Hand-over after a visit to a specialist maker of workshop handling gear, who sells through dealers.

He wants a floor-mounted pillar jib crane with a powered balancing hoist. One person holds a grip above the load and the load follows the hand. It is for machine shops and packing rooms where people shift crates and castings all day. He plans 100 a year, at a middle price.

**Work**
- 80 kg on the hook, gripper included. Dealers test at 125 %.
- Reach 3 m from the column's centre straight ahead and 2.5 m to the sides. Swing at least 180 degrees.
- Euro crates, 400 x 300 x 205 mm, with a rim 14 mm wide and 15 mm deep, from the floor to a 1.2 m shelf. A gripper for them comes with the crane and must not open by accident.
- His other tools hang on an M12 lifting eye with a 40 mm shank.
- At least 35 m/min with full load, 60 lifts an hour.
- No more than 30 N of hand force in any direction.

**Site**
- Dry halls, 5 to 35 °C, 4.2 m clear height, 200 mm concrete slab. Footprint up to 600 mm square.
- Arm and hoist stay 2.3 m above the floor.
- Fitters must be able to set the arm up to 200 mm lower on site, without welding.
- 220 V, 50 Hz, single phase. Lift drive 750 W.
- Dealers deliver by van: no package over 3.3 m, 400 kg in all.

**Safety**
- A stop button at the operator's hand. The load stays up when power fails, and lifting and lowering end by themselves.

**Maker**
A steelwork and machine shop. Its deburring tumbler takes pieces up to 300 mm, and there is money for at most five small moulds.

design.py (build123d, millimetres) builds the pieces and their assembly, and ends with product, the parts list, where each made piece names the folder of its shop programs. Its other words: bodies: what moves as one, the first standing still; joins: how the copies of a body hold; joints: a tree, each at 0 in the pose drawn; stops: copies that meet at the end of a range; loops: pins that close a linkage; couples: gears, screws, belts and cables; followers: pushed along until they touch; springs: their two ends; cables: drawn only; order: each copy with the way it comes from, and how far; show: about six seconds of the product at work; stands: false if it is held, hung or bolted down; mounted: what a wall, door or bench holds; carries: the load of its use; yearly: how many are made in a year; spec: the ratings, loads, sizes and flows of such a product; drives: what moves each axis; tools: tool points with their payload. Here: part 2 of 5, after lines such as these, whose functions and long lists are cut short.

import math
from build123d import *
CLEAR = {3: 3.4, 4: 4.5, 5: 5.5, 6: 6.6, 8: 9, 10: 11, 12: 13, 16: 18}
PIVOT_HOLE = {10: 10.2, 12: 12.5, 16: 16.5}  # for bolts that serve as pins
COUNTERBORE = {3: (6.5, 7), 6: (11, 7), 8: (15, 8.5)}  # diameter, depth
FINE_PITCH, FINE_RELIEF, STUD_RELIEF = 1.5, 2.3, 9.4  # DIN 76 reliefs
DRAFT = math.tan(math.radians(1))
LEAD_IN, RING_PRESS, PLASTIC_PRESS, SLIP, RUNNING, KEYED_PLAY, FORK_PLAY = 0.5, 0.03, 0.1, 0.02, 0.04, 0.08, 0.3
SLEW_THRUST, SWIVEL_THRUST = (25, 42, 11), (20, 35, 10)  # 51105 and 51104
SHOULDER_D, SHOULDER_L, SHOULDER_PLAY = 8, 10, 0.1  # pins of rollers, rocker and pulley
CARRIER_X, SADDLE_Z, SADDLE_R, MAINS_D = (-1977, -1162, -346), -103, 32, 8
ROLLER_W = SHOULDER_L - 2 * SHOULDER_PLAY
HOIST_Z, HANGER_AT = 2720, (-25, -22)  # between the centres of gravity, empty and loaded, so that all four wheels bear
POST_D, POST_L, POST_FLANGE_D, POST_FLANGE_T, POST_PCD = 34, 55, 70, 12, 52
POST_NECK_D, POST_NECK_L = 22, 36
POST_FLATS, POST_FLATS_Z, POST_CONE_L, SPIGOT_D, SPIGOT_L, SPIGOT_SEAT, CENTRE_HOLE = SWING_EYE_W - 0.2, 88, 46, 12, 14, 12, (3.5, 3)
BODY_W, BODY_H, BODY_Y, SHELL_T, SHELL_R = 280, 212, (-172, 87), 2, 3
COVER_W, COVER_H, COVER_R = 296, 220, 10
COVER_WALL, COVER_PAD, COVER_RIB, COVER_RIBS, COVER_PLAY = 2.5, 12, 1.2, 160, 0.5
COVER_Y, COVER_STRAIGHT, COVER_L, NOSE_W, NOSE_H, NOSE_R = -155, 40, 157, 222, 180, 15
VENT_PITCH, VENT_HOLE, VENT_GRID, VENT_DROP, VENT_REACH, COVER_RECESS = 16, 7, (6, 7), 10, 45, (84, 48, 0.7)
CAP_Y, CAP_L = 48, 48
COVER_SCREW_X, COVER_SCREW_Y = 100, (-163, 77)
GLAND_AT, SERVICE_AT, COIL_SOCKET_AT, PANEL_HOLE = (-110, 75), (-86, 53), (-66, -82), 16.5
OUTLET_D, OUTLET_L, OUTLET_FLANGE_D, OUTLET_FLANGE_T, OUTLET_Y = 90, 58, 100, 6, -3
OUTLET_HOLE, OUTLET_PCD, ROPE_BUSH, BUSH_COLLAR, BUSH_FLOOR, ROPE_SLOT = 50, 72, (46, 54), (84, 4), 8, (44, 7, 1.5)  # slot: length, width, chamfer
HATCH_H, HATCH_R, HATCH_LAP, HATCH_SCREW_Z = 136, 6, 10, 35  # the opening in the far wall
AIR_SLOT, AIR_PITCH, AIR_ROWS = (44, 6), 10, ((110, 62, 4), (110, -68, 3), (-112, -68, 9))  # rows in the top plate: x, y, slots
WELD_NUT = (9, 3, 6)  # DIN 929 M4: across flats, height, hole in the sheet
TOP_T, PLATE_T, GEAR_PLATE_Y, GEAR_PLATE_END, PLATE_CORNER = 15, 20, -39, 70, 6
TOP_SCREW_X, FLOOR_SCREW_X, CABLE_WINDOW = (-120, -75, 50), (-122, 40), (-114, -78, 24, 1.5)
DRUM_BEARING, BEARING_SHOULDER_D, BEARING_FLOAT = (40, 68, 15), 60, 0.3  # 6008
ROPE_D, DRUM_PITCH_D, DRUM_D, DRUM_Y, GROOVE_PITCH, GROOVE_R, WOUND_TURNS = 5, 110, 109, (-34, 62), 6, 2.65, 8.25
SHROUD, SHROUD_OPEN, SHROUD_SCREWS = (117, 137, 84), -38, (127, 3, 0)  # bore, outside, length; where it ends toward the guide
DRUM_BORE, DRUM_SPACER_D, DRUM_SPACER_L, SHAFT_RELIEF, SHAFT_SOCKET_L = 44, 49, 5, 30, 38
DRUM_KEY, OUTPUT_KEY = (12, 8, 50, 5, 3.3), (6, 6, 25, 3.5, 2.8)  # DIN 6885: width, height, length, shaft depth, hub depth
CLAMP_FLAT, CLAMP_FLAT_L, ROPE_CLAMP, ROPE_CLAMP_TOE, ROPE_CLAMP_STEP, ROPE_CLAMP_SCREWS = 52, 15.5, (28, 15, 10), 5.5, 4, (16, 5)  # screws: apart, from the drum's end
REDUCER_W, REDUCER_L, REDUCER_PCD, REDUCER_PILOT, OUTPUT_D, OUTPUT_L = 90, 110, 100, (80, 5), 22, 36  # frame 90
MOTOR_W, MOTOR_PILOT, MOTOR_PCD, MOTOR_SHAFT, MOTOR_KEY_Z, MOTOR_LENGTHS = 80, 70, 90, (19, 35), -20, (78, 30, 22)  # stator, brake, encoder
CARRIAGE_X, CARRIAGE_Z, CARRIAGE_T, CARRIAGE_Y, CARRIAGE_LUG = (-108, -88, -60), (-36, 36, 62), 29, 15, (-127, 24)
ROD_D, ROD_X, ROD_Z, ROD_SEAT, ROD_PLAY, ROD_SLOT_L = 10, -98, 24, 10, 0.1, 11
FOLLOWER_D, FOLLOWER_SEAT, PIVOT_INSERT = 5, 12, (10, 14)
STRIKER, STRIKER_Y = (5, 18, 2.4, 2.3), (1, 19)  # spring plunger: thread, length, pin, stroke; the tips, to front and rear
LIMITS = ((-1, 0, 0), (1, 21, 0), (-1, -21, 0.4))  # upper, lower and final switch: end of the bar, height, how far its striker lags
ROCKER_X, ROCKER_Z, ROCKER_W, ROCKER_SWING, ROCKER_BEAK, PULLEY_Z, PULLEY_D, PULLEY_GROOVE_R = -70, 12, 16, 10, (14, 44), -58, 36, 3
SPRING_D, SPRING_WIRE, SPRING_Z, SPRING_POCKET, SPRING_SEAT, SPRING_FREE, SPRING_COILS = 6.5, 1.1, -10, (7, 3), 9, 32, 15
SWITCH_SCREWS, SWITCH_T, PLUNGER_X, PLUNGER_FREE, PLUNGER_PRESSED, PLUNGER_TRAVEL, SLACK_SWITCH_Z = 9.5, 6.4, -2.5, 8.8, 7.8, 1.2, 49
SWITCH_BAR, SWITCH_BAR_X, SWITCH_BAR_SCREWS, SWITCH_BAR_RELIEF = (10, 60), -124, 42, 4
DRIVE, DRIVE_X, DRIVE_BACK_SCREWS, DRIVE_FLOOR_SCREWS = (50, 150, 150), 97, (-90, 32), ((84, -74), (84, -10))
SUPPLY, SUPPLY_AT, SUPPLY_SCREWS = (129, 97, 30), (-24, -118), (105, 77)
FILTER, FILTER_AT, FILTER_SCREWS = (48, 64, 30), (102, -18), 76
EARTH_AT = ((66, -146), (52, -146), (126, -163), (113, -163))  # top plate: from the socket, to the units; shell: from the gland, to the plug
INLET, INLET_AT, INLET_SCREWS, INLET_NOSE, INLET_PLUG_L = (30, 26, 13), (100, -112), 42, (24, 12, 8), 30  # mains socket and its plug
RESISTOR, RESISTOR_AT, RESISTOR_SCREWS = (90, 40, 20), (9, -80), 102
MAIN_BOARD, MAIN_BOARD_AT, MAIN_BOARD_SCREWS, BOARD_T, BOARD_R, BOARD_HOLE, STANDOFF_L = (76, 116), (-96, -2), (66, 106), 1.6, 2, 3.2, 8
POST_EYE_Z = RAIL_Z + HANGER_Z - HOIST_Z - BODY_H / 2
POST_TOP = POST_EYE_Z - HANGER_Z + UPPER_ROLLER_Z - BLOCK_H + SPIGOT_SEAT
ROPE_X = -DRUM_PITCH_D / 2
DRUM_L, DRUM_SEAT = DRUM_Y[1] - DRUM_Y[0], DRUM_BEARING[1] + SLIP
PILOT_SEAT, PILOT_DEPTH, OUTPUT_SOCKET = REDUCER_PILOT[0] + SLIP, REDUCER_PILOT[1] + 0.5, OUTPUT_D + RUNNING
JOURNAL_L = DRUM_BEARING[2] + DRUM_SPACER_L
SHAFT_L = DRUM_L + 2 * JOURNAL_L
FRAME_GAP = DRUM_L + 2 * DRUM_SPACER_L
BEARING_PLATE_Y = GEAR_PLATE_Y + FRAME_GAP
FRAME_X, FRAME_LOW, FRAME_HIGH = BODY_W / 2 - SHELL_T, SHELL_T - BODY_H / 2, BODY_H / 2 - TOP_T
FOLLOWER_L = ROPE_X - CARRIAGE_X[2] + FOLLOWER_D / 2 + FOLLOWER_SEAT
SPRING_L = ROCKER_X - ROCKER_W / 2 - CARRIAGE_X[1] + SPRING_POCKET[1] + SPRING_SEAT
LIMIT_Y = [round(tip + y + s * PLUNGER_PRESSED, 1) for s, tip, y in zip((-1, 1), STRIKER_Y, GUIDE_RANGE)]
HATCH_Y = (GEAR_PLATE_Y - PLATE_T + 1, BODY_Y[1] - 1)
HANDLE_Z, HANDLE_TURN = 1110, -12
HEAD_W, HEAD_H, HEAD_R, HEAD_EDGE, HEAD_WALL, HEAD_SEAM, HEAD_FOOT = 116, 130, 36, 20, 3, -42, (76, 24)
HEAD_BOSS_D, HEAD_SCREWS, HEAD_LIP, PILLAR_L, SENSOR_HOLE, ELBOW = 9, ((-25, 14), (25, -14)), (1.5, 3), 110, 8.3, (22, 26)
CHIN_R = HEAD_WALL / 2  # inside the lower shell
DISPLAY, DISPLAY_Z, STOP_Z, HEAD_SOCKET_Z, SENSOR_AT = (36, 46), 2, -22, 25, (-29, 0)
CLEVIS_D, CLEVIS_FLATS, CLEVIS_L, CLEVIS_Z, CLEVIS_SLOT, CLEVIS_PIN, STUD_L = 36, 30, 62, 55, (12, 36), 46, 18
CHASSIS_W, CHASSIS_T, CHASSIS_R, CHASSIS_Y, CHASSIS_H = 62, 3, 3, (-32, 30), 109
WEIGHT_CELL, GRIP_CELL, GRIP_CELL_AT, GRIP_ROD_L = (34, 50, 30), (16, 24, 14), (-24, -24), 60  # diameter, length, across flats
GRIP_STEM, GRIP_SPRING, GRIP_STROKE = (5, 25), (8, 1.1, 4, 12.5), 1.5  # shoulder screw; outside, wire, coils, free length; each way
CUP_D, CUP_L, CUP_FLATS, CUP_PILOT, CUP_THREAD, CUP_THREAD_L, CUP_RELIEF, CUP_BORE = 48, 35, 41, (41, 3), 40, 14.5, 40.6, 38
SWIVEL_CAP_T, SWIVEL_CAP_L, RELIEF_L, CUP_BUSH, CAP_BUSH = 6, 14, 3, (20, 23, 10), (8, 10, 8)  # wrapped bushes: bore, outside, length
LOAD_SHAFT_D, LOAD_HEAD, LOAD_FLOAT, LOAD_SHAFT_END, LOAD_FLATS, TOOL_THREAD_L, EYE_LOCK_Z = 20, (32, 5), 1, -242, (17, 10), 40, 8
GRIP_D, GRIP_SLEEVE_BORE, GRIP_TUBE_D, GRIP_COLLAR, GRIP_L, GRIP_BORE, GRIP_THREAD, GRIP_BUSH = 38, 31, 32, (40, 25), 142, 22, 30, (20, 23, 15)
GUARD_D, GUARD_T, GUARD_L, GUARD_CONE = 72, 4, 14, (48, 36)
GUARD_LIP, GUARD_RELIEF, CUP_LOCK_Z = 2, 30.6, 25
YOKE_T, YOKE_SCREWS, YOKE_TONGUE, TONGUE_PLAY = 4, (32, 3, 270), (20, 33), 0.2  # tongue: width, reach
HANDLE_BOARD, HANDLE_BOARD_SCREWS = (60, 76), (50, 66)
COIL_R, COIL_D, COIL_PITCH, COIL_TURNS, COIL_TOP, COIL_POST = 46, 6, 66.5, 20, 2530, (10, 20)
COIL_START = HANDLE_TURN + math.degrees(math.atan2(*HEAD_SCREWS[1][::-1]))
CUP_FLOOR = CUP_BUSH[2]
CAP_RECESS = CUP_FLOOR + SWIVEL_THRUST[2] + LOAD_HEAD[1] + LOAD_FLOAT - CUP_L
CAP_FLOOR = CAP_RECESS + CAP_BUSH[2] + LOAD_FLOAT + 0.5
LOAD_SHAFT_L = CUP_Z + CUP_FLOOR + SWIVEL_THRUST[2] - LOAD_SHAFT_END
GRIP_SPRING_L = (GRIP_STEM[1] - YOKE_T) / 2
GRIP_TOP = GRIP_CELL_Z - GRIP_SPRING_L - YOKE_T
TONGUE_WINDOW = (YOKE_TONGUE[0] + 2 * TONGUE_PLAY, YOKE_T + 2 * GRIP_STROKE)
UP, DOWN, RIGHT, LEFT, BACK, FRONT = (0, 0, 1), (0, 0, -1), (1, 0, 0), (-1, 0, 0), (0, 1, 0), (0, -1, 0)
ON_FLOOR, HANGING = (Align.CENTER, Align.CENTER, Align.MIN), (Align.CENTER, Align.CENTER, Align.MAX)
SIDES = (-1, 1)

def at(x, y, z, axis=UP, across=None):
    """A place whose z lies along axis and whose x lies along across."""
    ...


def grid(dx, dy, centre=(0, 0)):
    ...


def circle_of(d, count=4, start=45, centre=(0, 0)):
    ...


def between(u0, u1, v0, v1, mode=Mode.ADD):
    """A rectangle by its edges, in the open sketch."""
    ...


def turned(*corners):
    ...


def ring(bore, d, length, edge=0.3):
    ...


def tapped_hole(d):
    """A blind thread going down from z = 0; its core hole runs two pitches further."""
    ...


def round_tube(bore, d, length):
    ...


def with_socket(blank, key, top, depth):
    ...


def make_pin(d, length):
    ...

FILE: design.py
def make_carrier_saddle():
    """The lead lies over the arch, under the upper jaw."""
    jaw = -48 - SADDLE_Z
    with BuildPart() as saddle:
        with BuildSketch(Plane.XZ):
            Circle(SADDLE_R)
            Polygon((0, 0), (70, 35), (0, 70), (-70, 35), align=None, mode=Mode.INTERSECT)
            Polygon((-22, 20), (22, 20), (19, jaw - 7), (12, jaw), (-12, jaw), (-19, jaw - 7), align=None)
            Circle(SADDLE_R - 8, mode=Mode.SUBTRACT)
            between(-9, 9, SADDLE_R - 12, SADDLE_R - 4)
        extrude(amount=14, both=True)
        with BuildSketch(Plane.XZ):
            Circle(SADDLE_R + MAINS_D + 0.6)
            Circle(SADDLE_R, mode=Mode.SUBTRACT)
        extrude(amount=MAINS_D / 2 + 1, both=True, mode=Mode.SUBTRACT)
    return saddle.part


def make_carrier_screw():
    top = SADDLE_R - 12
    return turned((0, -17), (5, -17), (5, 0), (16, 0, 2), (16, 10), (10, 13), (10, top), (0, top))


# ---------------------------------------------------------------- hoist: frame and housing

def hanger_post_blank():
    with BuildPart() as blank:
        add(turned((0, 0), (POST_FLANGE_D, 0, LEAD_IN), (POST_FLANGE_D, POST_FLANGE_T, 1), (POST_D, POST_FLANGE_T, 2), (POST_D, POST_TOP - SPIGOT_L - POST_CONE_L),
                   (SPIGOT_D, POST_TOP - SPIGOT_L), (SPIGOT_D, POST_TOP, 1.5), (CENTRE_HOLE[0], POST_TOP), (0, POST_TOP - CENTRE_HOLE[1])))
        with BuildSketch(Plane.XZ), Locations((POST_D / 2, POST_L + POST_NECK_L / 2)):
            SlotOverall(POST_NECK_L, POST_D - POST_NECK_D, rotation=90)
        revolve(axis=Axis.Z, mode=Mode.SUBTRACT)
    return blank.part


def make_hanger_post():
    """The hoist hangs by its eye on the hanger bolt. Its spigot stands in the trolley's middle block, so that the hoist cannot nod when the trolley meets a buffer."""
    with BuildPart() as post:
        add(hanger_post_blank())
        with BuildSketch(Plane.XY.offset(POST_FLATS_Z)):
            for s in SIDES:
                between(-POST_D, POST_D, s * POST_FLATS / 2, s * POST_D)
        extrude(amount=POST_TOP - POST_FLATS_Z, mode=Mode.SUBTRACT)
        with Locations(at(0, 0, POST_EYE_Z, FRONT)):
            Hole(PIVOT_HOLE[16] / 2)
        with Locations(*circle_of(POST_PCD)):
            Hole(CLEAR[8] / 2)
    return post.part


TOP_SCREWS = [(x, y) for y in (GEAR_PLATE_Y - PLATE_T / 2, BEARING_PLATE_Y + PLATE_T / 2) for x in TOP_SCREW_X]
COVER_SCREWS = [(s * COVER_SCREW_X, y) for y in COVER_SCREW_Y for s in SIDES]
WELD_NUTS = [*COVER_SCREWS[:2], *EARTH_AT[2:]]
HATCH_SCREWS = [(y, s * HATCH_SCREW_Z) for y in (GEAR_PLATE_Y - PLATE_T / 2, BEARING_PLATE_Y + PLATE_T / 2) for s in SIDES]
AIR_SLOTS = [(x, y - k * AIR_PITCH) for x, y, count in AIR_ROWS for k in range(count)]
INLET_HOLES = [(INLET_AT[0] + s * INLET_SCREWS / 2, INLET_AT[1]) for s in SIDES]
FILTER_HOLES = [(FILTER_AT[0], FILTER_AT[1] + s * FILTER_SCREWS / 2) for s in SIDES]
RESISTOR_HOLES = [(RESISTOR_AT[0] + s * RESISTOR_SCREWS / 2, RESISTOR_AT[1]) for s in SIDES]
ROD_HOLES = [(ROD_X, s * ROD_Z) for s in SIDES]
BAR_HOLES = [(SWITCH_BAR_X - SWITCH_BAR[0] / 2, s * SWITCH_BAR_SCREWS / 2) for s in SIDES]
FLOOR_SCREWS = [(x, GEAR_PLATE_Y - PLATE_T / 2) for x in FLOOR_SCREW_X] + list(DRIVE_FLOOR_SCREWS)
OUTLET_SCREWS = circle_of(OUTLET_PCD, centre=(ROPE_X, OUTLET_Y))


def make_top_plate():
    """Air that enters at the nose's vents passes motor, resistor and drive and leaves through its slots."""
    with BuildPart() as plate:
        with BuildSketch():
            between(-FRAME_X, FRAME_X, *BODY_Y)
            with Locations(*AIR_SLOTS):
                SlotOverall(*AIR_SLOT, mode=Mode.SUBTRACT)
        extrude(amount=TOP_T)
        with Locations((0, 0, TOP_T)):
            with Locations(*TOP_SCREWS):
                CounterBoreHole(CLEAR[8] / 2, COUNTERBORE[8][0] / 2, COUNTERBORE[8][1])
            with Locations(*grid(*SUPPLY_SCREWS, SUPPLY_AT)):
                CounterBoreHole(CLEAR[3] / 2, COUNTERBORE[3][0] / 2, COUNTERBORE[3][1])
            with Locations(*circle_of(POST_PCD, centre=HANGER_AT)):
                Hole(8 / 2)
            with Locations(*COVER_SCREWS, *FILTER_HOLES, *INLET_HOLES, *EARTH_AT[:2]):
                Hole(4 / 2)
    return plate.part


def frame_plate(end):
    """An upright plate of the frame; its lower corners clear the shell's bends."""
    with BuildPart() as plate:
        with BuildSketch() as flat:
            between(-FRAME_X, end, FRAME_LOW, FRAME_HIGH)
            chamfer(flat.vertices().group_by(Axis.Y)[0], PLATE_CORNER)
        extrude(amount=PLATE_T)
        with Locations(*[at(x, FRAME_HIGH, PLATE_T / 2, BACK) for x in TOP_SCREW_X]):
            add(tapped_hole(8), mode=Mode.SUBTRACT)
        with Locations(*[at(-FRAME_X, s * HATCH_SCREW_Z, PLATE_T / 2, LEFT) for s in SIDES]):
            add(tapped_hole(4), mode=Mode.SUBTRACT)
        with Locations(*BAR_HOLES):
            Hole(CLEAR[5] / 2)
    return plate.part


def make_gear_plate():
    """The drum's bearing slides in from z = 0, up to the reducer's pilot, which has its own seat in the other face."""
    with BuildPart() as plate:
        add(frame_plate(GEAR_PLATE_END))
        with Locations(at(0, 0, 0, DOWN)):
            CounterSinkHole(DRUM_SEAT / 2, DRUM_SEAT / 2 + LEAD_IN, counter_sink_angle=90)
        with Locations((0, 0, PLATE_T)):
            add(turned((0, 0), (PILOT_SEAT + 2 * LEAD_IN, 0), (PILOT_SEAT, -LEAD_IN), (PILOT_SEAT, -PILOT_DEPTH), (0, -PILOT_DEPTH)), mode=Mode.SUBTRACT)
        with Locations(*circle_of(*SHROUD_SCREWS)):
            Hole(CLEAR[5] / 2)
        with Locations(*[at(x, y, 0, DOWN) for x, y in circle_of(REDUCER_PCD)]):
            CounterBoreHole(CLEAR[6] / 2, COUNTERBORE[6][0] / 2, COUNTERBORE[6][1])
        with Locations(*[at(x, y, 0, DOWN) for x, y in ROD_HOLES]):
            CounterSinkHole((ROD_D + SLIP) / 2, (ROD_D + SLIP) / 2 + LEAD_IN, ROD_SEAT, 90)
        with Locations(at(*CABLE_WINDOW[:2], 0, DOWN), at(*CABLE_WINDOW[:2], PLATE_T)):
            CounterSinkHole(CABLE_WINDOW[2] / 2, CABLE_WINDOW[2] / 2 + CABLE_WINDOW[3], counter_sink_angle=90)
        with Locations(*[(x, y, PLATE_T) for x, y in grid(*MAIN_BOARD_SCREWS, MAIN_BOARD_AT)]):
            add(tapped_hole(3), mode=Mode.SUBTRACT)
        with Locations(*[(x, y, PLATE_T) for x, y in RESISTOR_HOLES]):
            add(tapped_hole(4), mode=Mode.SUBTRACT)
        with Locations(*[at(x, FRAME_LOW, PLATE_T / 2, FRONT) for x in FLOOR_SCREW_X]):
            add(tapped_hole(5), mode=Mode.SUBTRACT)
    return plate.part


def make_bearing_plate():
    with BuildPart() as plate:
        add(frame_plate(FRAME_X))
        Hole(BEARING_SHOULDER_D / 2)
        with Locations((0, 0, PLATE_T)):
            CounterSinkHole(DRUM_SEAT / 2, DRUM_SEAT / 2 + LEAD_IN, DRUM_BEARING[2] + BEARING_FLOAT, 90)
            with Locations(*ROD_HOLES):
                CounterSinkHole((ROD_D + SLIP) / 2, (ROD_D + SLIP) / 2 + LEAD_IN, ROD_SEAT, 90)
        with Locations(*[(DRIVE_X, z) for z in DRIVE_BACK_SCREWS]):
            Hole(CLEAR[5] / 2)
        with Locations(*[at(s * COVER_SCREW_X, FRAME_LOW, PLATE_T / 2, FRONT) for s in SIDES]):
            add(tapped_hole(4), mode=Mode.SUBTRACT)
    return plate.part


def make_housing_shell():
    """Its floor lies on z = 0."""
    with BuildPart() as shell:
        with BuildSketch(Plane.XZ.offset(-BODY_Y[1])) as section:
            between(-BODY_W / 2, BODY_W / 2, 0, BODY_H)
            between(-FRAME_X, FRAME_X, SHELL_T, BODY_H, Mode.SUBTRACT)
            fillet(section.vertices().group_by(Axis.Y)[1], SHELL_R)
            fillet(section.vertices().group_by(Axis.Y)[0], SHELL_R + SHELL_T)
        extrude(amount=BODY_Y[1] - BODY_Y[0])
        with Locations((ROPE_X, OUTLET_Y)):
            Hole(OUTLET_HOLE / 2)
        with Locations(*OUTLET_SCREWS, *FLOOR_SCREWS):
            Hole(CLEAR[5] / 2)
        with Locations(*WELD_NUTS):
            Hole(WELD_NUT[2] / 2)
        with Locations(*COVER_SCREWS[2:]):
            Hole(CLEAR[4] / 2)
        with Locations(at(*COIL_SOCKET_AT, 0), *[at(BODY_W / 2, y, BODY_H / 2 + z, RIGHT) for y, z in (GLAND_AT, SERVICE_AT)]):
            Hole(PANEL_HOLE / 2, SHELL_T)
        with BuildSketch(at(-FRAME_X, GEAR_PLATE_Y + FRAME_GAP / 2, BODY_H / 2, LEFT)):
            RectangleRounded(FRAME_GAP, HATCH_H, HATCH_R)
        extrude(amount=SHELL_T, mode=Mode.SUBTRACT)
        with Locations(*[at(-BODY_W / 2, y, BODY_H / 2 + z, LEFT) for y, z in HATCH_SCREWS]):
            Hole(CLEAR[4] / 2, SHELL_T)
    return shell.part


def make_hatch():
    """Behind it lie the rope, its clamp, the guide and the strikers; they are seen to without touching a wire."""
    with BuildPart() as hatch:
        with BuildSketch() as flat:
            between(*HATCH_Y, -HATCH_H / 2 - HATCH_LAP, HATCH_H / 2 + HATCH_LAP)
            fillet(flat.vertices(), HATCH_R)
        extrude(amount=SHELL_T)
        with Locations(*HATCH_SCREWS):
            Hole(CLEAR[4] / 2)
    return hatch.part


def drafted(z):
    """A row of a cover's straight part."""
    return z, COVER_W - 2 * DRAFT * z, COVER_H - 2 * DRAFT * z, COVER_R


FRONT_ROWS, REAR_ROWS = [drafted(0), drafted(COVER_STRAIGHT), (COVER_L, NOSE_W, NOSE_H, NOSE_R)], [drafted(0), drafted(CAP_L)]
FLANK_Z, _, FLANK_H, _ = [(a + b) / 2 for a, b in zip(*FRONT_ROWS[1:])]
FLANK_RUN = COVER_L - COVER_STRAIGHT


def cover_body(rows, wall=0):
    """A body through rows of (z, width, height, radius), closed at the last with a round edge."""
    with BuildPart() as body:
        for z, width, height, radius in rows:
            with BuildSketch(Plane.XY.offset(z - wall * (z == rows[-1][0]))):
                RectangleRounded(width - 2 * wall, height - 2 * wall, radius - wall)
        loft(ruled=True)
        fillet(body.edges().group_by(Axis.Z)[-1], 0.8 * rows[-1][3] - wall)
    return body.part


def cover_room(rows):
    """The inside of a hood that slips over the housing, less four screw pads and four ribs."""
    with BuildPart() as room:
        add(cover_body(rows, COVER_WALL))
        for width, depth, places in ((COVER_PAD, 10, grid(2 * COVER_SCREW_X, BODY_H + 2 * COVER_PLAY + 10)), (20, COVER_RIB, grid(BODY_W + 2 * COVER_PLAY + 20, COVER_RIBS))):
            for place in places:
                for z in (-1, 70):
                    with BuildSketch(Plane.XY.offset(z)), Locations(place):
                        Rectangle(width + 1.1 * DRAFT * z, depth + 1.1 * DRAFT * z)
                loft(mode=Mode.SUBTRACT)
    return room.part


def front_skin():
    """The nose has a shallow field for the rating label underneath."""
    with BuildPart() as skin:
        add(cover_body(FRONT_ROWS))
        floor = Plane((0, -FLANK_H / 2, FLANK_Z), RIGHT, (0, -FLANK_RUN / 2, (FLANK_H - NOSE_H) / 2))
        for rise, grow in ((-COVER_RECESS[2], 0), (COVER_RECESS[2], 12)):
            with BuildSketch(floor.offset(rise)):
                RectangleRounded(COVER_RECESS[0] + 2 * grow, COVER_RECESS[1] + 2 * grow, 8 + grow)
        loft(mode=Mode.SUBTRACT)
    return skin.part


def vent_field(side):
    """The lattice of vents in one flank, seen along x."""
    with BuildSketch(Plane((side * COVER_W / 2, -VENT_DROP, FLANK_Z - 4), UP, (side, 0, 0))) as field:
        for less in (0, 1):
            with GridLocations(VENT_PITCH, VENT_PITCH, VENT_GRID[0] - less, VENT_GRID[1] - less):
                Rectangle(VENT_HOLE, VENT_HOLE, rotation=45)
    return field.sketch


def make_front_cover():
    with BuildPart() as hood:
        add(front_skin())
        add(cover_room(FRONT_ROWS), mode=Mode.SUBTRACT)
        for s in SIDES:
            extrude(vent_field(s), amount=-VENT_REACH, mode=Mode.SUBTRACT)
        with Locations(*[at(s * COVER_SCREW_X, 0, COVER_Y - COVER_SCREW_Y[0], FRONT) for s in SIDES]):
            Hole(CLEAR[4] / 2)
    return hood.part


def make_rear_cap():
    with BuildPart() as cap:
        add(cover_body(REAR_ROWS))
        add(cover_room(REAR_ROWS), mode=Mode.SUBTRACT)
        with Locations(*[at(s * COVER_SCREW_X, 0, COVER_SCREW_Y[1] - CAP_Y, FRONT) for s in SIDES]):
            Hole(CLEAR[4] / 2)
    return cap.part


def rope_outlet_blank():
    bore, recess = ROPE_BUSH[1] + 0.2, BUSH_COLLAR[0] + 0.4
    return turned((recess, 0, LEAD_IN), (OUTLET_FLANGE_D, 0, LEAD_IN), (OUTLET_FLANGE_D, OUTLET_FLANGE_T, 1), (OUTLET_D, OUTLET_FLANGE_T, 2), (OUTLET_D, OUTLET_L, 3),
                  (bore, OUTLET_L, LEAD_IN), (bore, BUSH_COLLAR[1], LEAD_IN), (recess, BUSH_COLLAR[1]))


def make_rope_outlet():
    with BuildPart() as outlet:
        add(rope_outlet_blank())
        with Locations(*[at(x, y, BUSH_COLLAR[1], DOWN) for x, y in circle_of(OUTLET_PCD)]):
            add(tapped_hole(5), mode=Mode.SUBTRACT)
    return outlet.part


def rope_bush_blank():
    (bore, d), (collar, collar_t), floor = ROPE_BUSH, BUSH_COLLAR, OUTLET_L - BUSH_FLOOR
    return turned((bore, 0, LEAD_IN), (collar, 0, LEAD_IN), (collar, collar_t, LEAD_IN), (d, collar_t), (d, OUTLET_L, LEAD_IN), (0, OUTLET_L), (0, floor), (bore, floor))


def make_rope_bush():
    """The outlet's screws pass its collar. Its slot lets the rope wander along the drum, but holds it to the pulley however the rope leans below."""
    with BuildPart() as bush:
        add(rope_bush_blank())
        with BuildSketch(Plane.XY.offset(OUTLET_L)):
            SlotOverall(*ROPE_SLOT[:2], rotation=90)
        extrude(amount=-BUSH_FLOOR, mode=Mode.SUBTRACT)
        chamfer(bush.faces().sort_by(Axis.Z)[-1].inner_wires()[0].edges(), ROPE_SLOT[2])
        with Locations(*circle_of(OUTLET_PCD)):
            Hole(CLEAR[5] / 2)
    return bush.part


# ---------------------------------------------------------------- hoist: drive

def drum_blank():
    return turned((DRUM_BORE, 0, LEAD_IN), (DRUM_D, 0), (DRUM_D, DRUM_L), (DRUM_BORE, DRUM_L, LEAD_IN))


def make_drum():
    """Right-hand rope groove; the rope leaves it toward +x, and is clamped on the flat at +y."""
    with BuildPart() as groove:
        with BuildLine():
            Helix(GROOVE_PITCH, GROOVE_PITCH, DRUM_PITCH_D / 2)
        with BuildSketch(Plane.XZ), Locations((DRUM_PITCH_D / 2, 0)):
            Circle(GROOVE_R)
        sweep(is_frenet=True)
    with BuildPart() as drum:
        add(drum_blank(), rotation=(0, 0, 200))
        for k in range(-1, DRUM_L // GROOVE_PITCH + 1):
            with Locations((0, 0, -DRUM_Y[0] % GROOVE_PITCH + (k - 1) * GROOVE_PITCH)):
                add(groove.part, mode=Mode.SUBTRACT)
        with BuildSketch():
            between(0, DRUM_BORE / 2 + DRUM_KEY[4], -DRUM_KEY[0] / 2, DRUM_KEY[0] / 2)
        extrude(amount=DRUM_L, mode=Mode.SUBTRACT)
        with BuildSketch(Plane.XY.offset(DRUM_L)):
            between(-DRUM_D / 2, DRUM_D / 2, CLAMP_FLAT, DRUM_D)
        extrude(amount=-CLAMP_FLAT_L, mode=Mode.SUBTRACT)
        with Locations(*[at(s * ROPE_CLAMP_SCREWS[0] / 2, CLAMP_FLAT, DRUM_L - ROPE_CLAMP_SCREWS[1], BACK) for s in SIDES]):
            add(tapped_hole(5), mode=Mode.SUBTRACT)
    return drum.part


def shroud_blank():
    return ring(*SHROUD, 1)


def make_drum_shroud():
    """It stands 1 mm off the wound rope and 4 mm off the drum's lands, so that a slack turn can neither lift out of its groove nor cross another."""
    with BuildPart() as shroud:
        add(shroud_blank())
        split(bisect_by=Plane.YZ.offset(SHROUD_OPEN))
        with Locations(*[at(x, y, 0, DOWN) for x, y in circle_of(*SHROUD_SCREWS)]):
            add(tapped_hole(5), mode=Mode.SUBTRACT)
    return shroud.part


def drum_shaft_blank():
    journal, seat = DRUM_BEARING[0] + 0.01, DRUM_BORE - KEYED_PLAY
    return turned((OUTPUT_SOCKET, 0, LEAD_IN), (journal, 0, 1), (journal, JOURNAL_L), (seat, JOURNAL_L, LEAD_IN), (seat, SHAFT_L - JOURNAL_L, LEAD_IN),
                  (journal, SHAFT_L - JOURNAL_L), (journal, SHAFT_L, 1), (SHAFT_RELIEF, SHAFT_L, LEAD_IN), (SHAFT_RELIEF, SHAFT_SOCKET_L), (OUTPUT_SOCKET, SHAFT_SOCKET_L))


def make_drum_shaft():
    with BuildPart() as shaft:
        add(drum_shaft_blank())
        with BuildSketch():
            between(0, OUTPUT_D / 2 + OUTPUT_KEY[4], -OUTPUT_KEY[0] / 2, OUTPUT_KEY[0] / 2)
        extrude(amount=SHAFT_SOCKET_L, mode=Mode.SUBTRACT)
        with BuildSketch(at(DRUM_BORE / 2, 0, SHAFT_L / 2, RIGHT, UP)):
            SlotOverall(DRUM_KEY[2], DRUM_KEY[0])
        extrude(amount=-DRUM_KEY[3], mode=Mode.SUBTRACT)
    return shaft.part


def make_drum_spacer():
    return ring(DRUM_BEARING[0] + 0.2, DRUM_SPACER_D, DRUM_SPACER_L, LEAD_IN)


def make_rope_clamp():
    """Its heel stands on the drum's flat and its toe squeezes the rope by a fifth."""
    with BuildPart() as clamp:
        Box(*ROPE_CLAMP, align=(Align.CENTER, Align.MAX, Align.MIN))
        with Locations((0, -ROPE_CLAMP[1])):
            Box(ROPE_CLAMP[0], 2 * ROPE_CLAMP_TOE, ROPE_CLAMP_STEP, align=ON_FLOOR, mode=Mode.SUBTRACT)
        with Locations(*[(s * ROPE_CLAMP_SCREWS[0] / 2, -ROPE_CLAMP_SCREWS[1]) for s in SIDES]):
            Hole(CLEAR[5] / 2)
    return clamp.part


def make_reducer_housing():
    pilot, nose = REDUCER_PILOT
    with BuildPart() as housing:
        add(turned((0, 1 - nose), (58, 1 - nose), (58, -nose), (pilot, -nose, LEAD_IN), (pilot, 0), (86, 0), (86, 80), (0, 80)))
        with BuildSketch():
            RectangleRounded(REDUCER_W, REDUCER_W, 8)
        extrude(amount=14)
        with BuildSketch(Plane.XY.offset(REDUCER_L)):
            RectangleRounded(MOTOR_W, MOTOR_W, 6)
        extrude(amount=-30)
        add(turned((0, -5), (40, -5), (40, 20), (70, 20), (70, 70), (44, 70), (44, REDUCER_L - 4), (MOTOR_PILOT, REDUCER_L - 4), (MOTOR_PILOT, REDUCER_L), (0, REDUCER_L)), mode=Mode.SUBTRACT)
        with Locations(*circle_of(REDUCER_PCD), *[(x, y, REDUCER_L) for x, y in circle_of(MOTOR_PCD)]):
            Hole(6 / 2, 14)
    return housing.part


def make_reducer_output():
    with BuildPart() as output:
        add(turned((0, -5 - OUTPUT_L), (OUTPUT_D - 0.01, -5 - OUTPUT_L, 1), (OUTPUT_D - 0.01, -4), (39.9, -4), (39.9, 20.1), (66, 20.1), (66, 60), (0, 60)))
        with BuildSketch(at(-OUTPUT_D / 2, 0, -5 - OUTPUT_L / 2, LEFT, UP)):
            SlotOverall(OUTPUT_KEY[2], OUTPUT_KEY[0])
        extrude(amount=-OUTPUT_KEY[3], mode=Mode.SUBTRACT)
    return output.part


def make_reducer_input():
    floor = REDUCER_L - MOTOR_SHAFT[1] - 1
    with BuildPart() as hub:
        add(turned((0, 60.2), (60, 60.2), (60, 69.9), (43.9, 69.9), (43.9, REDUCER_L - 6), (MOTOR_SHAFT[0], REDUCER_L - 6, LEAD_IN), (MOTOR_SHAFT[0], floor), (0, floor)))
        with BuildSketch(Plane.XY.offset(floor)):
            between(-MOTOR_SHAFT[0] / 2 - OUTPUT_KEY[4], 0, -OUTPUT_KEY[0] / 2, OUTPUT_KEY[0] / 2)
        extrude(amount=MOTOR_SHAFT[1], mode=Mode.SUBTRACT)
    return hub.part


def motor_section(length):
    """The motor's square, relieved at the corners for its screws."""
    with BuildPart() as block:
        with BuildSketch():
            Rectangle(MOTOR_W, MOTOR_W)
            with GridLocations(MOTOR_W, MOTOR_W, 2, 2):
                RectangleRounded(29, 29, 6, mode=Mode.SUBTRACT)
        extrude(amount=length)
    return block.part


def make_motor_stator():
    length = MOTOR_LENGTHS[0]
    with BuildPart() as stator:
        add(motor_section(length))
        with BuildSketch():
            RectangleRounded(MOTOR_W, MOTOR_W, 6)
        extrude(amount=8)
        Cylinder((MOTOR_PILOT - SLIP) / 2, 3, align=HANGING)
        with Locations((0, MOTOR_W / 2 + 8, length - 16)):
            Box(30, 16, 22)  # power plug
        add(turned((0, -3), (20.1, -3), (20.1, 12), (45, 12), (45, length - 8), (15.1, length - 8), (15.1, length), (0, length)), mode=Mode.SUBTRACT)
        with Locations(*circle_of(MOTOR_PCD)):
            Hole(CLEAR[6] / 2)
    return stator.part

def make_motor_rotor():
    d, length = MOTOR_SHAFT
    core, end = MOTOR_LENGTHS[0] - 8.1, sum(MOTOR_LENGTHS[:2]) + 8
    with BuildPart() as rotor:
        add(turned((0, -length), (d, -length, 1), (d, -3), (20, -3), (20, 12.1), (44, 12.1), (44, core), (15, core), (15, end), (0, end)))
        with BuildSketch(at(-d / 2, 0, MOTOR_KEY_Z, LEFT, UP)):
            SlotOverall(OUTPUT_KEY[2], OUTPUT_KEY[0])
        extrude(amount=-OUTPUT_KEY[3], mode=Mode.SUBTRACT)
    return rotor.part


def make_motor_brake():
    with BuildPart() as brake:
        add(motor_section(MOTOR_LENGTHS[1]))
        with Locations((0, MOTOR_W / 2 + 6, MOTOR_LENGTHS[1] / 2)):
            Box(22, 12, 14)  # brake plug
        Hole(15.1 / 2)
    return brake.part


def make_motor_encoder():
    length = MOTOR_LENGTHS[2]
    with BuildPart() as encoder:
        add(turned((15.4, 0), (72, 0), (72, length, 3), (0, length), (0, 9), (15.4, 9)))
        with Locations((0, MOTOR_W / 2, length / 2)):
            Box(22, 16, 14)  # encoder plug
    return encoder.part


# ---------------------------------------------------------------- hoist: rope guide

STRIKER_HOLES = [(SWITCH_BAR_X + SWITCH_T / 2, z + end * PLUNGER_X) for end, z, _ in LIMITS]
SLACK_SWITCH_HOLES = [(CARRIAGE_X[1] - PLUNGER_PRESSED, SLACK_SWITCH_Z + s * SWITCH_SCREWS / 2) for s in SIDES]


def carriage_outline():
    (back, wall, nose), (low, high, top), (lug, half) = CARRIAGE_X, CARRIAGE_Z, CARRIAGE_LUG
    with BuildSketch() as flat:
        Polygon((back, low), (nose, low), (nose, high), (wall, high), (wall, top), (back, top), (back, half), (lug, half), (lug, -half), (back, -half), align=None)
        fillet([flat.vertices().sort_by_distance((x, y, 0))[0] for x, y in ((wall, high), (back, half), (back, -half))], 6)
    return flat.sketch


def make_guide_carriage():
    """Its rear face lies on z = 0; the rocker and the slack switch sit on the step beside its spine, the three strikers in its lug.
    The lower rod guides it; the upper one runs in a slot, which lets the acetal grow and shrink."""
    (back, wall, nose), (low, high, top) = CARRIAGE_X, CARRIAGE_Z
    with BuildPart() as carriage:
        extrude(carriage_outline(), amount=CARRIAGE_T)
        with BuildSketch():
            between(back, nose, low, top)
            between(back, wall, low, high, Mode.SUBTRACT)
        extrude(amount=SHOULDER_L, mode=Mode.SUBTRACT)
        with BuildSketch(Plane.XY.offset(SHOULDER_L)):
            between(CARRIAGE_LUG[0], back, low, high)
        extrude(amount=CARRIAGE_T, mode=Mode.SUBTRACT)
        with Locations(ROD_HOLES[0]):
            Hole((ROD_D + ROD_PLAY) / 2)
        with BuildSketch(), Locations(ROD_HOLES[1]):
            SlotOverall(ROD_SLOT_L, ROD_D + ROD_PLAY, rotation=90)
        extrude(amount=CARRIAGE_T, mode=Mode.SUBTRACT)
        with Locations((ROCKER_X, ROCKER_Z)):
            Hole(PIVOT_INSERT[0] / 2)
        with Locations(*[at(x, y, SHOULDER_L, DOWN) for x, y in SLACK_SWITCH_HOLES]):
            add(tapped_hole(2), mode=Mode.SUBTRACT)
        with Locations(at(wall, SPRING_Z, SHOULDER_L / 2, RIGHT)):
            Hole(SPRING_POCKET[0] / 2, SPRING_SEAT)
        with Locations(at(nose, 0, CARRIAGE_Y + GROOVE_PITCH, RIGHT)):
            Hole((FOLLOWER_D - PLASTIC_PRESS) / 2, FOLLOWER_SEAT)
        with Locations(*STRIKER_HOLES):
            Hole(STRIKER[0] / 2)
    return carriage.part


def make_striker():
    """It is screwed in or out to set its limit, and its sprung pin spares the switch while the drum runs out. The pin is drawn fast"""
    d, length, pin, stroke = STRIKER
    return with_socket(turned((0, 0), (pin, 0, 0.4), (pin, stroke), (d, stroke, LEAD_IN), (d, stroke + length, LEAD_IN), (0, stroke + length)), 1.5, stroke + length, 1.5)


def make_pivot_insert():
    return ring(6, *PIVOT_INSERT)


def make_follower_pin():
    r = FOLLOWER_D / 2
    with BuildPart() as pin:
        with BuildSketch(Plane.XZ):
            with BuildLine():
                Polyline((0, FOLLOWER_L), (0, 0), (r - LEAD_IN, 0), (r, LEAD_IN), (r, FOLLOWER_L - r))
                RadiusArc((0, FOLLOWER_L), (r, FOLLOWER_L - r), r)
            make_face()
        revolve(axis=Axis.Z)
    return pin.part


def make_guide_rod():
    return make_pin(ROD_D, FRAME_GAP + 2 * ROD_SEAT - 0.2)


def make_slack_rocker():
    """Pivot at the origin. The spring lays the pulley on the rope with 12 to 19 N, enough to bend it between the drum and the bush's slot.
    Under 12 N of pull or less, not half of what the bare hook weighs, the rope gives way and the beak presses the switch."""
    half, wall, drop = ROCKER_W / 2, CARRIAGE_X[1] - ROCKER_X, PULLEY_Z - ROCKER_Z
    root, tip = [tuple(Vector(wall, v).rotate(Axis.Z, -ROCKER_SWING))[:2] for v in ROCKER_BEAK]
    with BuildPart() as rocker:
        with BuildSketch() as flat:
            Polygon((half, tip[1]), tip, root, (-half, root[1]), (-half, -34), (wall, -34), (wall, drop - half), (half, drop - half), align=None)
            fillet(flat.vertices().filter_by(lambda v: v.X > -half - 1), 4)
        extrude(amount=ROLLER_W)
        Hole(SHOULDER_D / 2)
        with Locations((0, drop)):
            Hole(6 / 2)
        with Locations(at(-half, SPRING_Z - ROCKER_Z, ROLLER_W / 2, LEFT)):
            Hole(SPRING_POCKET[0] / 2, SPRING_POCKET[1])
    return rocker.part


def make_guide_pulley():
    """Its groove is deeper than the rope is thick."""
    with BuildPart() as pulley:
        add(ring(SHOULDER_D + 0.05, PULLEY_D, ROLLER_W, LEAD_IN))
        with BuildSketch(Plane.XZ), Locations((ROPE_X - ROCKER_X - ROPE_D / 2 + PULLEY_D / 2, ROLLER_W / 2)):
            SlotOverall(PULLEY_D, 2 * PULLEY_GROOVE_R)
        revolve(axis=Axis.Z, mode=Mode.SUBTRACT)
    return pulley.part


def make_slack_spring():
    return round_tube(SPRING_D - 2 * SPRING_WIRE, SPRING_D, SPRING_L)


def make_switch_case():
    with BuildPart() as case:
        with BuildSketch():
            between(-9.9, 9.9, -2.9, 7.3)
        extrude(amount=SWITCH_T)
        with Locations((0, -6, SWITCH_T / 2)), GridLocations(8, 0, 3, 1):
            Box(0.5, 6.4, 3.2)
        with GridLocations(SWITCH_SCREWS, 0, 2, 1):
            Hole(2.35 / 2)
        with Locations(at(PLUNGER_X, 7.3, SWITCH_T / 2, BACK)):
            Hole(1.03, 3.5)
    return case.part


def make_switch_plunger():
    return turned((0, -4), (2, -4), (2, 0, 0.3), (0, 0))


LIMIT_HOLES = [(LIMIT_Y[end > 0] - GEAR_PLATE_Y, z + s * SWITCH_SCREWS / 2) for end, z, _ in LIMITS for s in SIDES]
LUG_WAY = [y - GEAR_PLATE_Y - s * PLUNGER_PRESSED for s, y in zip(SIDES, LIMIT_Y)]


def make_switch_bar():
    """It ties the two upright plates and bears the limit switches on its face at x = 0."""
    with BuildPart() as bar:
        Box(SWITCH_BAR[0], FRAME_GAP, SWITCH_BAR[1], align=(Align.MAX, Align.MIN, Align.CENTER))
        with BuildSketch():
            between(-SWITCH_BAR_RELIEF, 0, *LUG_WAY)
        extrude(amount=SWITCH_BAR[1], both=True, mode=Mode.SUBTRACT)
        with Locations(*[at(-SWITCH_BAR[0] / 2, y, z, axis) for y, axis in ((0, FRONT), (FRAME_GAP, BACK)) for _, z in BAR_HOLES]):
            add(tapped_hole(5), mode=Mode.SUBTRACT)
        with Locations(*[at(0, y, z, RIGHT) for y, z in LIMIT_HOLES]):
            add(tapped_hole(2), mode=Mode.SUBTRACT)
    return bar.part


# ---------------------------------------------------------------- hoist: electrics

def make_servo_drive():
    """Its back lies on y = 0 and its foot on z = 0; the heat sink's fins face +x and the plugs -y."""
    with BuildPart() as drive:
        Box(*DRIVE, align=(Align.CENTER, Align.MAX, Align.MIN))
        with Locations(at(DRIVE[0] / 2, -DRIVE[1] / 2, DRIVE[2] / 2, RIGHT)), GridLocations(9, 0, 13, 1):
            Box(5, DRIVE[2], 20, mode=Mode.SUBTRACT)
        with Locations(at(0, -DRIVE[1], DRIVE[2] / 2, FRONT)), GridLocations(24, 44, 2, 3):
            Box(14, 34, 10, align=ON_FLOOR)
        with Locations(*[at(0, 0, z - FRAME_LOW, BACK) for z in DRIVE_BACK_SCREWS], *[at(x - DRIVE_X, y - BEARING_PLATE_Y, 0, DOWN) for x, y in DRIVE_FLOOR_SCREWS]):
            Hole(5 / 2, 12)
    return drive.part


def make_power_supply():
    length, width, height = SUPPLY
    with BuildPart() as supply:
        Box(*SUPPLY, align=ON_FLOOR)
        with Locations((length / 2, 0, height)):
            Box(34, width, 20, mode=Mode.SUBTRACT)
        with Locations((length / 2 - 8, -12, height - 10)), GridLocations(0, 9.5, 1, 7):
            Cylinder(3.3, 2.5, align=ON_FLOOR)  # terminal screws
        with Locations((-8, 0, height)), GridLocations(10, 0, 9, 1):
            Box(4, width - 24, 2, mode=Mode.SUBTRACT)
        with Locations(*grid(*SUPPLY_SCREWS)):
            Hole(3 / 2, 3)
    return supply.part


def eared_box(size, screws):
    """A case with an ear for one M4 screw at each end of x."""
    with BuildPart() as case:
        Box(*size, align=ON_FLOOR)
        chamfer(case.edges().filter_by(Axis.X).group_by(Axis.Z)[-1], 2)
        Box(screws + 10, 20, 2, align=ON_FLOOR)
        with GridLocations(screws, 0, 2, 1):
            Hole(CLEAR[4] / 2)
    return case.part


def make_mains_filter():
    return eared_box((FILTER[1], FILTER[0], FILTER[2]), FILTER_SCREWS)


def make_braking_resistor():
    return eared_box(RESISTOR, RESISTOR_SCREWS)


def connector_nose(play):
    """It points along +y, with the latch's barb on top."""
    width, length, height = INLET_NOSE
    with BuildPart() as nose:
        Box(width + play, length + play, height + play, align=(Align.CENTER, Align.MIN, Align.CENTER))
        with BuildSketch(Plane.YZ), Locations((3 - play, (height + play) / 2)):
            Polygon((0, 0), (4, 0), (0, 0.5), align=None)
        extrude(amount=3 + play, both=True)
    return nose.part


def make_mains_socket():
    """Its mouth faces -y."""
    with BuildPart() as socket:
        add(eared_box(INLET, INLET_SCREWS))
        with Locations((0, -INLET[1] / 2, INLET[2] / 2)):
            add(connector_nose(0.1), mode=Mode.SUBTRACT)
    return socket.part


def make_mains_connector():
    with BuildPart() as plug:
        Box(INLET[0], INLET_PLUG_L, INLET[2] - 2, align=(Align.CENTER, Align.MAX, Align.CENTER))
        chamfer(plug.edges().filter_by(Axis.Y), 1)
        add(connector_nose(0))
    return plug.part


def make_earth_tag():
    with BuildPart() as tag:
        Cylinder(4, 0.8, align=ON_FLOOR)
        Box(4, 10, 0.8, align=(Align.CENTER, Align.MIN, Align.MIN))
        with Locations(at(0, 7, 2.6, BACK)):
            Cylinder(2.5, 10, align=ON_FLOOR)
        Hole(4.3 / 2)
    return tag.part


def board(size, screws):
    with BuildPart() as bare:
        with BuildSketch():
            RectangleRounded(*size, BOARD_R)
        extrude(amount=BOARD_T)
        with Locations(*grid(*screws)):
            Hole(BOARD_HOLE / 2)
    return bare.part


def make_main_board():
    return board(MAIN_BOARD, MAIN_BOARD_SCREWS)


def make_handle_board():
    return board(HANDLE_BOARD, HANDLE_BOARD_SCREWS)


def make_coiled_cable():
    """It winds down round the rope from the plug under the hoist to the clamp on the handle's head, and passes behind the clevis to its other plug."""
    plug = Vector(COIL_SOCKET_AT[0] - ROPE_X, COIL_SOCKET_AT[1], HOIST_Z + FRAME_LOW - 40 - COIL_TOP)
    elbow = Plane(Pos(0, 0, HANDLE_Z - COIL_TOP) * Rot(0, 0, HANDLE_TURN) * head_side(LEFT, HEAD_SOCKET_Z) * at(0, -ELBOW[1], ELBOW[0] - HEAD_WALL, FRONT))
    half = Edge.make_helix(COIL_PITCH, COIL_PITCH / 2, COIL_R, lefthand=True).rotate(Axis.X, 180)
    turns = [Pos(0, 0, -k * COIL_PITCH / 2) * Rot(0, 0, COIL_START + 180 * k) * half for k in range(2 * COIL_TURNS)]
    behind = [(turns[-1] @ 1).rotate(Axis.Z, a) - (0, 0, drop) for a, drop in ((30, 5), (80, 8), (140, 6))]
    with BuildPart() as coil:
        with BuildLine():
            Spline(plug, turns[0] @ 0, tangents=(DOWN, turns[0] % 0))
            add(turns)
            Spline(turns[-1] @ 1, *behind, elbow.origin, tangents=(turns[-1] % 1, -elbow.z_dir))
        with BuildSketch(Plane(plug)):
            Circle(COIL_D / 2)
        sweep()
    return coil.part


def make_coil_clamp():
    """A post under one of the head's screws; its eye, toward +x, takes the coil's pull off the plug."""
    (d, height), reach = COIL_POST, COIL_R - math.hypot(*HEAD_SCREWS[1])
    eye = at(reach, 0, COIL_TOP - COIL_TURNS * COIL_PITCH - HANDLE_Z - HEAD_H / 2, (0, 2 * math.pi * COIL_R, -COIL_PITCH))
    with BuildPart() as clamp:
        Cylinder(d / 2, height, align=ON_FLOOR)
        with Locations((0, 0, height)):
            Box(reach, d - 4, 3, align=(Align.MIN, Align.CENTER, Align.MAX))
        Hole(CLEAR[4] / 2)
        with Locations(eye):
            Cylinder(COIL_D, d)
            Hole(COIL_D / 2 + 0.4)
    return clamp.part


# ---------------------------------------------------------------- handle

def make_rope_eye():
    """The rope's end round a DIN 6899 thimble, with its swaged ferrule; the clevis bolt lies at the origin."""
    with BuildPart() as eye:
        with BuildSketch(Plane.XZ), Locations((0, 2)):
            Circle(14)
            Polygon((-13.5, 3.7), (13.5, 3.7), (5, 36), (-5, 36), align=None)
            Circle(7, mode=Mode.SUBTRACT)
            Polygon((-6.6, 2.2), (6.6, 2.2), (0, 21), align=None, mode=Mode.SUBTRACT)
        extrude(amount=4, both=True)
        with BuildSketch(Plane.XY.offset(36)):
            SlotOverall(16, 11)
        extrude(amount=30)
    return eye.part


def stud(z, way):
    """The outline of an M12 stud with its relief, from its shoulder at z to the axis."""
    return [(STUD_RELIEF, z), (STUD_RELIEF, z + way * RELIEF_L), (12, z + way * RELIEF_L), (12, z + way * STUD_L, 1.2), (0, z + way * STUD_L)]


def clevis_blank():
    return turned((0, CLEVIS_L), (CLEVIS_D, CLEVIS_L, 3), (CLEVIS_D, 0, LEAD_IN), *stud(0, -1))


def make_clevis():
    with BuildPart() as clevis:
        add(clevis_blank())
        with Locations((0, 0, CLEVIS_L)):
            Box(CLEVIS_SLOT[0], CLEVIS_D, CLEVIS_SLOT[1], align=HANGING, mode=Mode.SUBTRACT)
            with GridLocations(CLEVIS_D, 0, 2, 1):
                Box(CLEVIS_D - CLEVIS_FLATS, CLEVIS_D, CLEVIS_SLOT[1], align=HANGING, mode=Mode.SUBTRACT)  # flats for the bolt's head and nut
        with Locations(at(0, 0, CLEVIS_PIN, RIGHT)):
            Hole(PIVOT_HOLE[10] / 2)
    return clevis.part


def make_handle_chassis():
    """Its top lies under the clevis on z = 0; the web that hangs from it bears the board, and its window keys and stops the grip's yoke."""
    front, back = CHASSIS_Y
    with BuildPart() as chassis:
        with BuildSketch(Plane.YZ) as section:
            Polygon((front, 0), (front, -CHASSIS_T), (back - CHASSIS_T, -CHASSIS_T), (back - CHASSIS_T, -CHASSIS_H), (back, -CHASSIS_H), (back, 0), align=None)
            fillet(section.vertices().sort_by_distance((back, 0, 0))[1], CHASSIS_R)
            fillet(section.vertices().sort_by_distance((back, 0, 0))[0], CHASSIS_R + CHASSIS_T)
        extrude(amount=CHASSIS_W / 2, both=True)
        Hole(PIVOT_HOLE[12] / 2)
        with Locations(*HEAD_SCREWS, GRIP_CELL_AT):
            Hole(CLEAR[4] / 2)
        with Locations(*[at(x, back, z - CLEVIS_Z, BACK) for x, z in grid(*HANDLE_BOARD_SCREWS)]):
            Hole(3 / 2)
        with Locations(at(0, back, GRIP_TOP + YOKE_T / 2 - CLEVIS_Z, BACK)):
            Box(*TONGUE_WINDOW, CHASSIS_T, align=HANGING, mode=Mode.SUBTRACT)
    return chassis.part


def spanner_flats(across, z, height):
    """Two flats that face along x, cut into the open part from z upward."""
    with Locations((0, 0, z)), GridLocations(2 * across, 0, 2, 1):
        Box(across, 2 * across, height, align=ON_FLOOR, mode=Mode.SUBTRACT)


def make_load_cell(d, length, flats, thread, depth):
    """An in-line tension cell, tapped at both ends; its lead leaves toward +x."""
    with BuildPart() as cell:
        add(turned((0, depth), (thread, depth), (thread, 0), (d, 0, LEAD_IN), (d, length, LEAD_IN), (thread, length), (thread, length - depth), (0, length - depth)))
        for z in (0, 0.75 * length):
            spanner_flats(flats, z, length / 4)
        with Locations(at(0, 0, length / 2, RIGHT)):
            Cylinder(2.5, d / 2 + 3, align=ON_FLOOR)
    return cell.part


def swivel_cap_blank():
    (pilot, pilot_l), seat, recess, relief = CUP_PILOT, CAP_BUSH[1], LOAD_HEAD[0] + 1, CUP_THREAD - FINE_RELIEF
    root = -pilot_l - RELIEF_L
    return turned((0, CAP_FLOOR), (seat, CAP_FLOOR), (seat, CAP_RECESS, LEAD_IN), (recess, CAP_RECESS), (recess, -SWIVEL_CAP_L), (CUP_THREAD, -SWIVEL_CAP_L, 1), (CUP_THREAD, root), (relief, root),
                  (relief, -pilot_l), (pilot - RUNNING, -pilot_l), (pilot - RUNNING, 0), (CUP_D, 0, LEAD_IN), (CUP_D, SWIVEL_CAP_T, LEAD_IN), *stud(SWIVEL_CAP_T, 1))


def make_swivel_cap():
    """Its pilot brings its bush in line with the cup's; 25 mm apart, the two take the push that steers the crane."""
    with BuildPart() as cap:
        add(swivel_cap_blank())
        spanner_flats(CUP_FLATS, 0, SWIVEL_CAP_T)
    return cap.part


def swivel_cup_blank():
    seat, thread, mouth = CUP_FLOOR + 4, CUP_L - CUP_THREAD_L, CUP_L - CUP_PILOT[1] - 0.5
    return turned((CUP_BUSH[1], 0), (CUP_D, 0, 1), (CUP_D, CUP_L, LEAD_IN), (CUP_PILOT[0], CUP_L, LEAD_IN), (CUP_PILOT[0], mouth), (CUP_THREAD, mouth), (CUP_THREAD, thread), (CUP_RELIEF, thread),
                  (CUP_RELIEF, thread - RELIEF_L), (CUP_BORE, thread - RELIEF_L), (CUP_BORE, seat), (SWIVEL_THRUST[1], seat, LEAD_IN), (SWIVEL_THRUST[1], CUP_FLOOR), (CUP_BUSH[1], CUP_FLOOR, LEAD_IN))


def make_swivel_cup():
    with BuildPart() as cup:
        add(swivel_cup_blank())
        spanner_flats(CUP_FLATS, 0, CUP_FLOOR)
        with Locations(at(0, -CUP_D / 2, CUP_LOCK_Z, FRONT)):
            Hole(4 / 2, CUP_D / 2)
    return cup.part


def load_shaft_blank():
    d, journal, head = LOAD_SHAFT_D - RUNNING, CAP_BUSH[0] - RUNNING, LOAD_SHAFT_L + LOAD_HEAD[1]
    top = head + LOAD_FLOAT + CAP_BUSH[2]
    return turned((0, 0), (d, 0, LEAD_IN), (d, LOAD_SHAFT_L), (LOAD_HEAD[0], LOAD_SHAFT_L, LEAD_IN), (LOAD_HEAD[0], head, LEAD_IN), (journal, head), (journal, top, LEAD_IN), (0, top))


def make_load_shaft():
    with BuildPart() as shaft:
        add(load_shaft_blank())
        spanner_flats(LOAD_FLATS[0], 0, LOAD_FLATS[1])
        with Locations(at(0, 0, 0, DOWN)):
            add(tapped_hole(12), mode=Mode.SUBTRACT)
        with Locations(at(0, LOAD_SHAFT_D / 2, EYE_LOCK_Z, BACK)):
            Hole(4 / 2, LOAD_SHAFT_D / 2)
    return shaft.part


def grip_tube_blank():
    (collar, collar_l), (_, seat, seat_l) = GRIP_COLLAR, GRIP_BUSH
    top = GRIP_L + collar_l
    return turned((seat, -GUARD_L, LEAD_IN), (GRIP_THREAD, -GUARD_L, 1), (GRIP_THREAD, -RELIEF_L), (GRIP_THREAD - FINE_RELIEF, -RELIEF_L), (GRIP_THREAD - FINE_RELIEF, 0), (GRIP_TUBE_D, 0),
                  (GRIP_TUBE_D, GRIP_L), (collar, GRIP_L, LEAD_IN), (collar, top, LEAD_IN), (seat, top, LEAD_IN), (seat, top - seat_l), (GRIP_BORE, top - seat_l),
                  (GRIP_BORE, seat_l - GUARD_L), (seat, seat_l - GUARD_L))


def make_grip_tube():
    with BuildPart() as tube:
        add(grip_tube_blank())
        with Locations(*[(x, y, GRIP_L + GRIP_COLLAR[1]) for x, y in circle_of(*YOKE_SCREWS)]):
            add(tapped_hole(3), mode=Mode.SUBTRACT)
    return tube.part


def make_grip_sleeve():
    return round_tube(GRIP_SLEEVE_BORE, GRIP_D, GRIP_L)


def make_grip_spring():
    """One lies on each side of the yoke: at the stops the pair hands 34 N to the cell, and no pull on the grip gives it more."""
    return round_tube(GRIP_SPRING[0] - 2 * GRIP_SPRING[1], GRIP_SPRING[0], GRIP_SPRING_L)


def make_grip_guard():
    """A cap nut; its lip keeps the lower bush in the tube."""
    end, thread = GUARD_L + GUARD_LIP, GUARD_L - RELIEF_L
    return turned((GRIP_THREAD, 0), (GUARD_D, 0, 1), (GUARD_D, GUARD_T, 1), (GUARD_CONE[0], GUARD_T), (GUARD_CONE[1], end), (GRIP_BORE, end, LEAD_IN),
                  (GRIP_BORE, GUARD_L), (GUARD_RELIEF, GUARD_L), (GUARD_RELIEF, thread), (GRIP_THREAD, thread))


def make_grip_yoke():
    """Its eye floats round the cell's stem; its tongue takes the hand's twist and all overload to the chassis."""
    hub, eye, cell = GRIP_COLLAR[0] / 2 + 1, GRIP_CELL[0] / 2, Vector(GRIP_CELL_AT)
    right, left = [cell.normalized().rotate(Axis.Z, s * math.degrees(math.acos((hub - eye) / cell.length))) for s in SIDES]
    with BuildPart() as yoke:
        with BuildSketch():
            with BuildLine():
                Line(right * hub, cell + right * eye)
                ThreePointArc(cell + right * eye, cell + cell.normalized() * eye, cell + left * eye)
                Line(cell + left * eye, left * hub)
                ThreePointArc(left * hub, -cell.normalized() * hub, right * hub)
            make_face()
            between(-YOKE_TONGUE[0] / 2, YOKE_TONGUE[0] / 2, 0, YOKE_TONGUE[1])
        extrude(amount=YOKE_T)
        Hole(GRIP_BORE / 2)
        with Locations(*circle_of(*YOKE_SCREWS)):
            Hole(CLEAR[3] / 2)
        with Locations(GRIP_CELL_AT):
            Hole(GRIP_STEM[0] / 2 + 0.5)
    return yoke.part


def head_side(way, z):
    """A place on one of the head's drafted sides."""
    half = HEAD_W / 2 - DRAFT * (z - HEAD_SEAM)
    return at(way[0] * half, way[1] * half, z, (*way[:2], DRAFT))


def squares(*rows):
    """A body through rounded squares of (z, width, radius)."""
    with BuildPart() as body:
        for z, width, radius in rows:
            with BuildSketch(Plane.XY.offset(z)):
                RectangleRounded(width, width, radius)
        loft(ruled=True)
    return body.part


def head_body(wall=0):
    with BuildPart() as body:
        add(squares(*[(z, HEAD_W - 2 * wall - 2 * DRAFT * (z - HEAD_SEAM), HEAD_R - wall) for z in (HEAD_SEAM, HEAD_H / 2 - wall)]))
        fillet(body.edges().group_by(Axis.Z)[-1], HEAD_EDGE - wall)
    return body.part


def shell_room(hollow, boss_z, skin_z, opening):
    """The inside of a shell, less two bosses, with the holes that open it to its end face."""
    with BuildPart() as room:
        add(hollow)
        with Locations(*HEAD_SCREWS):
            add(turned((0, boss_z), (HEAD_BOSS_D, boss_z), (HEAD_BOSS_D + 0.4, skin_z), (0, skin_z)), mode=Mode.SUBTRACT)
            add(turned((0, 0.9 * boss_z), (CLEAR[4], 0.9 * boss_z), (CLEAR[4], skin_z), (0, skin_z)))
        add(turned((0, boss_z), (opening + 0.4, boss_z), (opening, skin_z), (0, skin_z)))
    return room.part


def head_room():
    return shell_room(head_body(HEAD_WALL), CLEVIS_Z, HEAD_H / 2, CLEVIS_D + 0.8)


def display_window():
    with BuildPart() as window:
        with Locations(at(0, 10 - HEAD_W / 2, DISPLAY_Z, FRONT)):
            Box(DISPLAY[0] + 0.6, DISPLAY[1] + 0.6, 12, align=ON_FLOOR)
    return window.part


HEAD_HOLES = ((1, STOP_Z), (-1, HEAD_SOCKET_Z))


def make_upper_shell():
    with BuildPart() as shell:
        add(head_body())
        add([head_room(), display_window()], mode=Mode.SUBTRACT)
        with Locations(*[at(side * HEAD_W / 2, 0, z, (side, 0, 0)) for side, z in HEAD_HOLES]):
            Hole(PANEL_HOLE / 2, 2 * HEAD_WALL)
    return shell.part


def chin_body():
    """Its lip centres it in the upper shell."""
    lip = HEAD_WALL + 0.2
    with BuildPart() as body:
        add(squares((HEAD_SEAM, HEAD_W, HEAD_R), (HEAD_SEAM - 1.5, HEAD_W - 0.1, HEAD_R), (-HEAD_H / 2, *HEAD_FOOT)))
        fillet(body.edges().group_by(Axis.Z)[0], CHIN_R + HEAD_WALL)
        add(squares((HEAD_SEAM, HEAD_W - 2 * lip, HEAD_R - lip), (HEAD_SEAM + HEAD_LIP[1], HEAD_W - 2 * lip - 0.2, HEAD_R - lip)))
    return body.part


def chin_room():
    rim = HEAD_WALL + 0.2 + HEAD_LIP[0]
    mouth = [(z, HEAD_W - 2 * rim + 2 * DRAFT * (z - HEAD_SEAM), HEAD_R - rim) for z in (HEAD_SEAM + HEAD_LIP[1] + 1, HEAD_SEAM - 1.5)]
    with BuildPart() as hollow:
        add(squares(*mouth, (HEAD_WALL - HEAD_H / 2, HEAD_FOOT[0] - 3, HEAD_FOOT[1] - 2)))
        floor, _, knee, *_ = hollow.edges().group_by(Axis.Z, tol_digits=2)
        fillet(floor + knee, CHIN_R)
    return shell_room(hollow.part, CLEVIS_Z - CHASSIS_T - PILLAR_L, -HEAD_H / 2, GRIP_COLLAR[0] + 2)
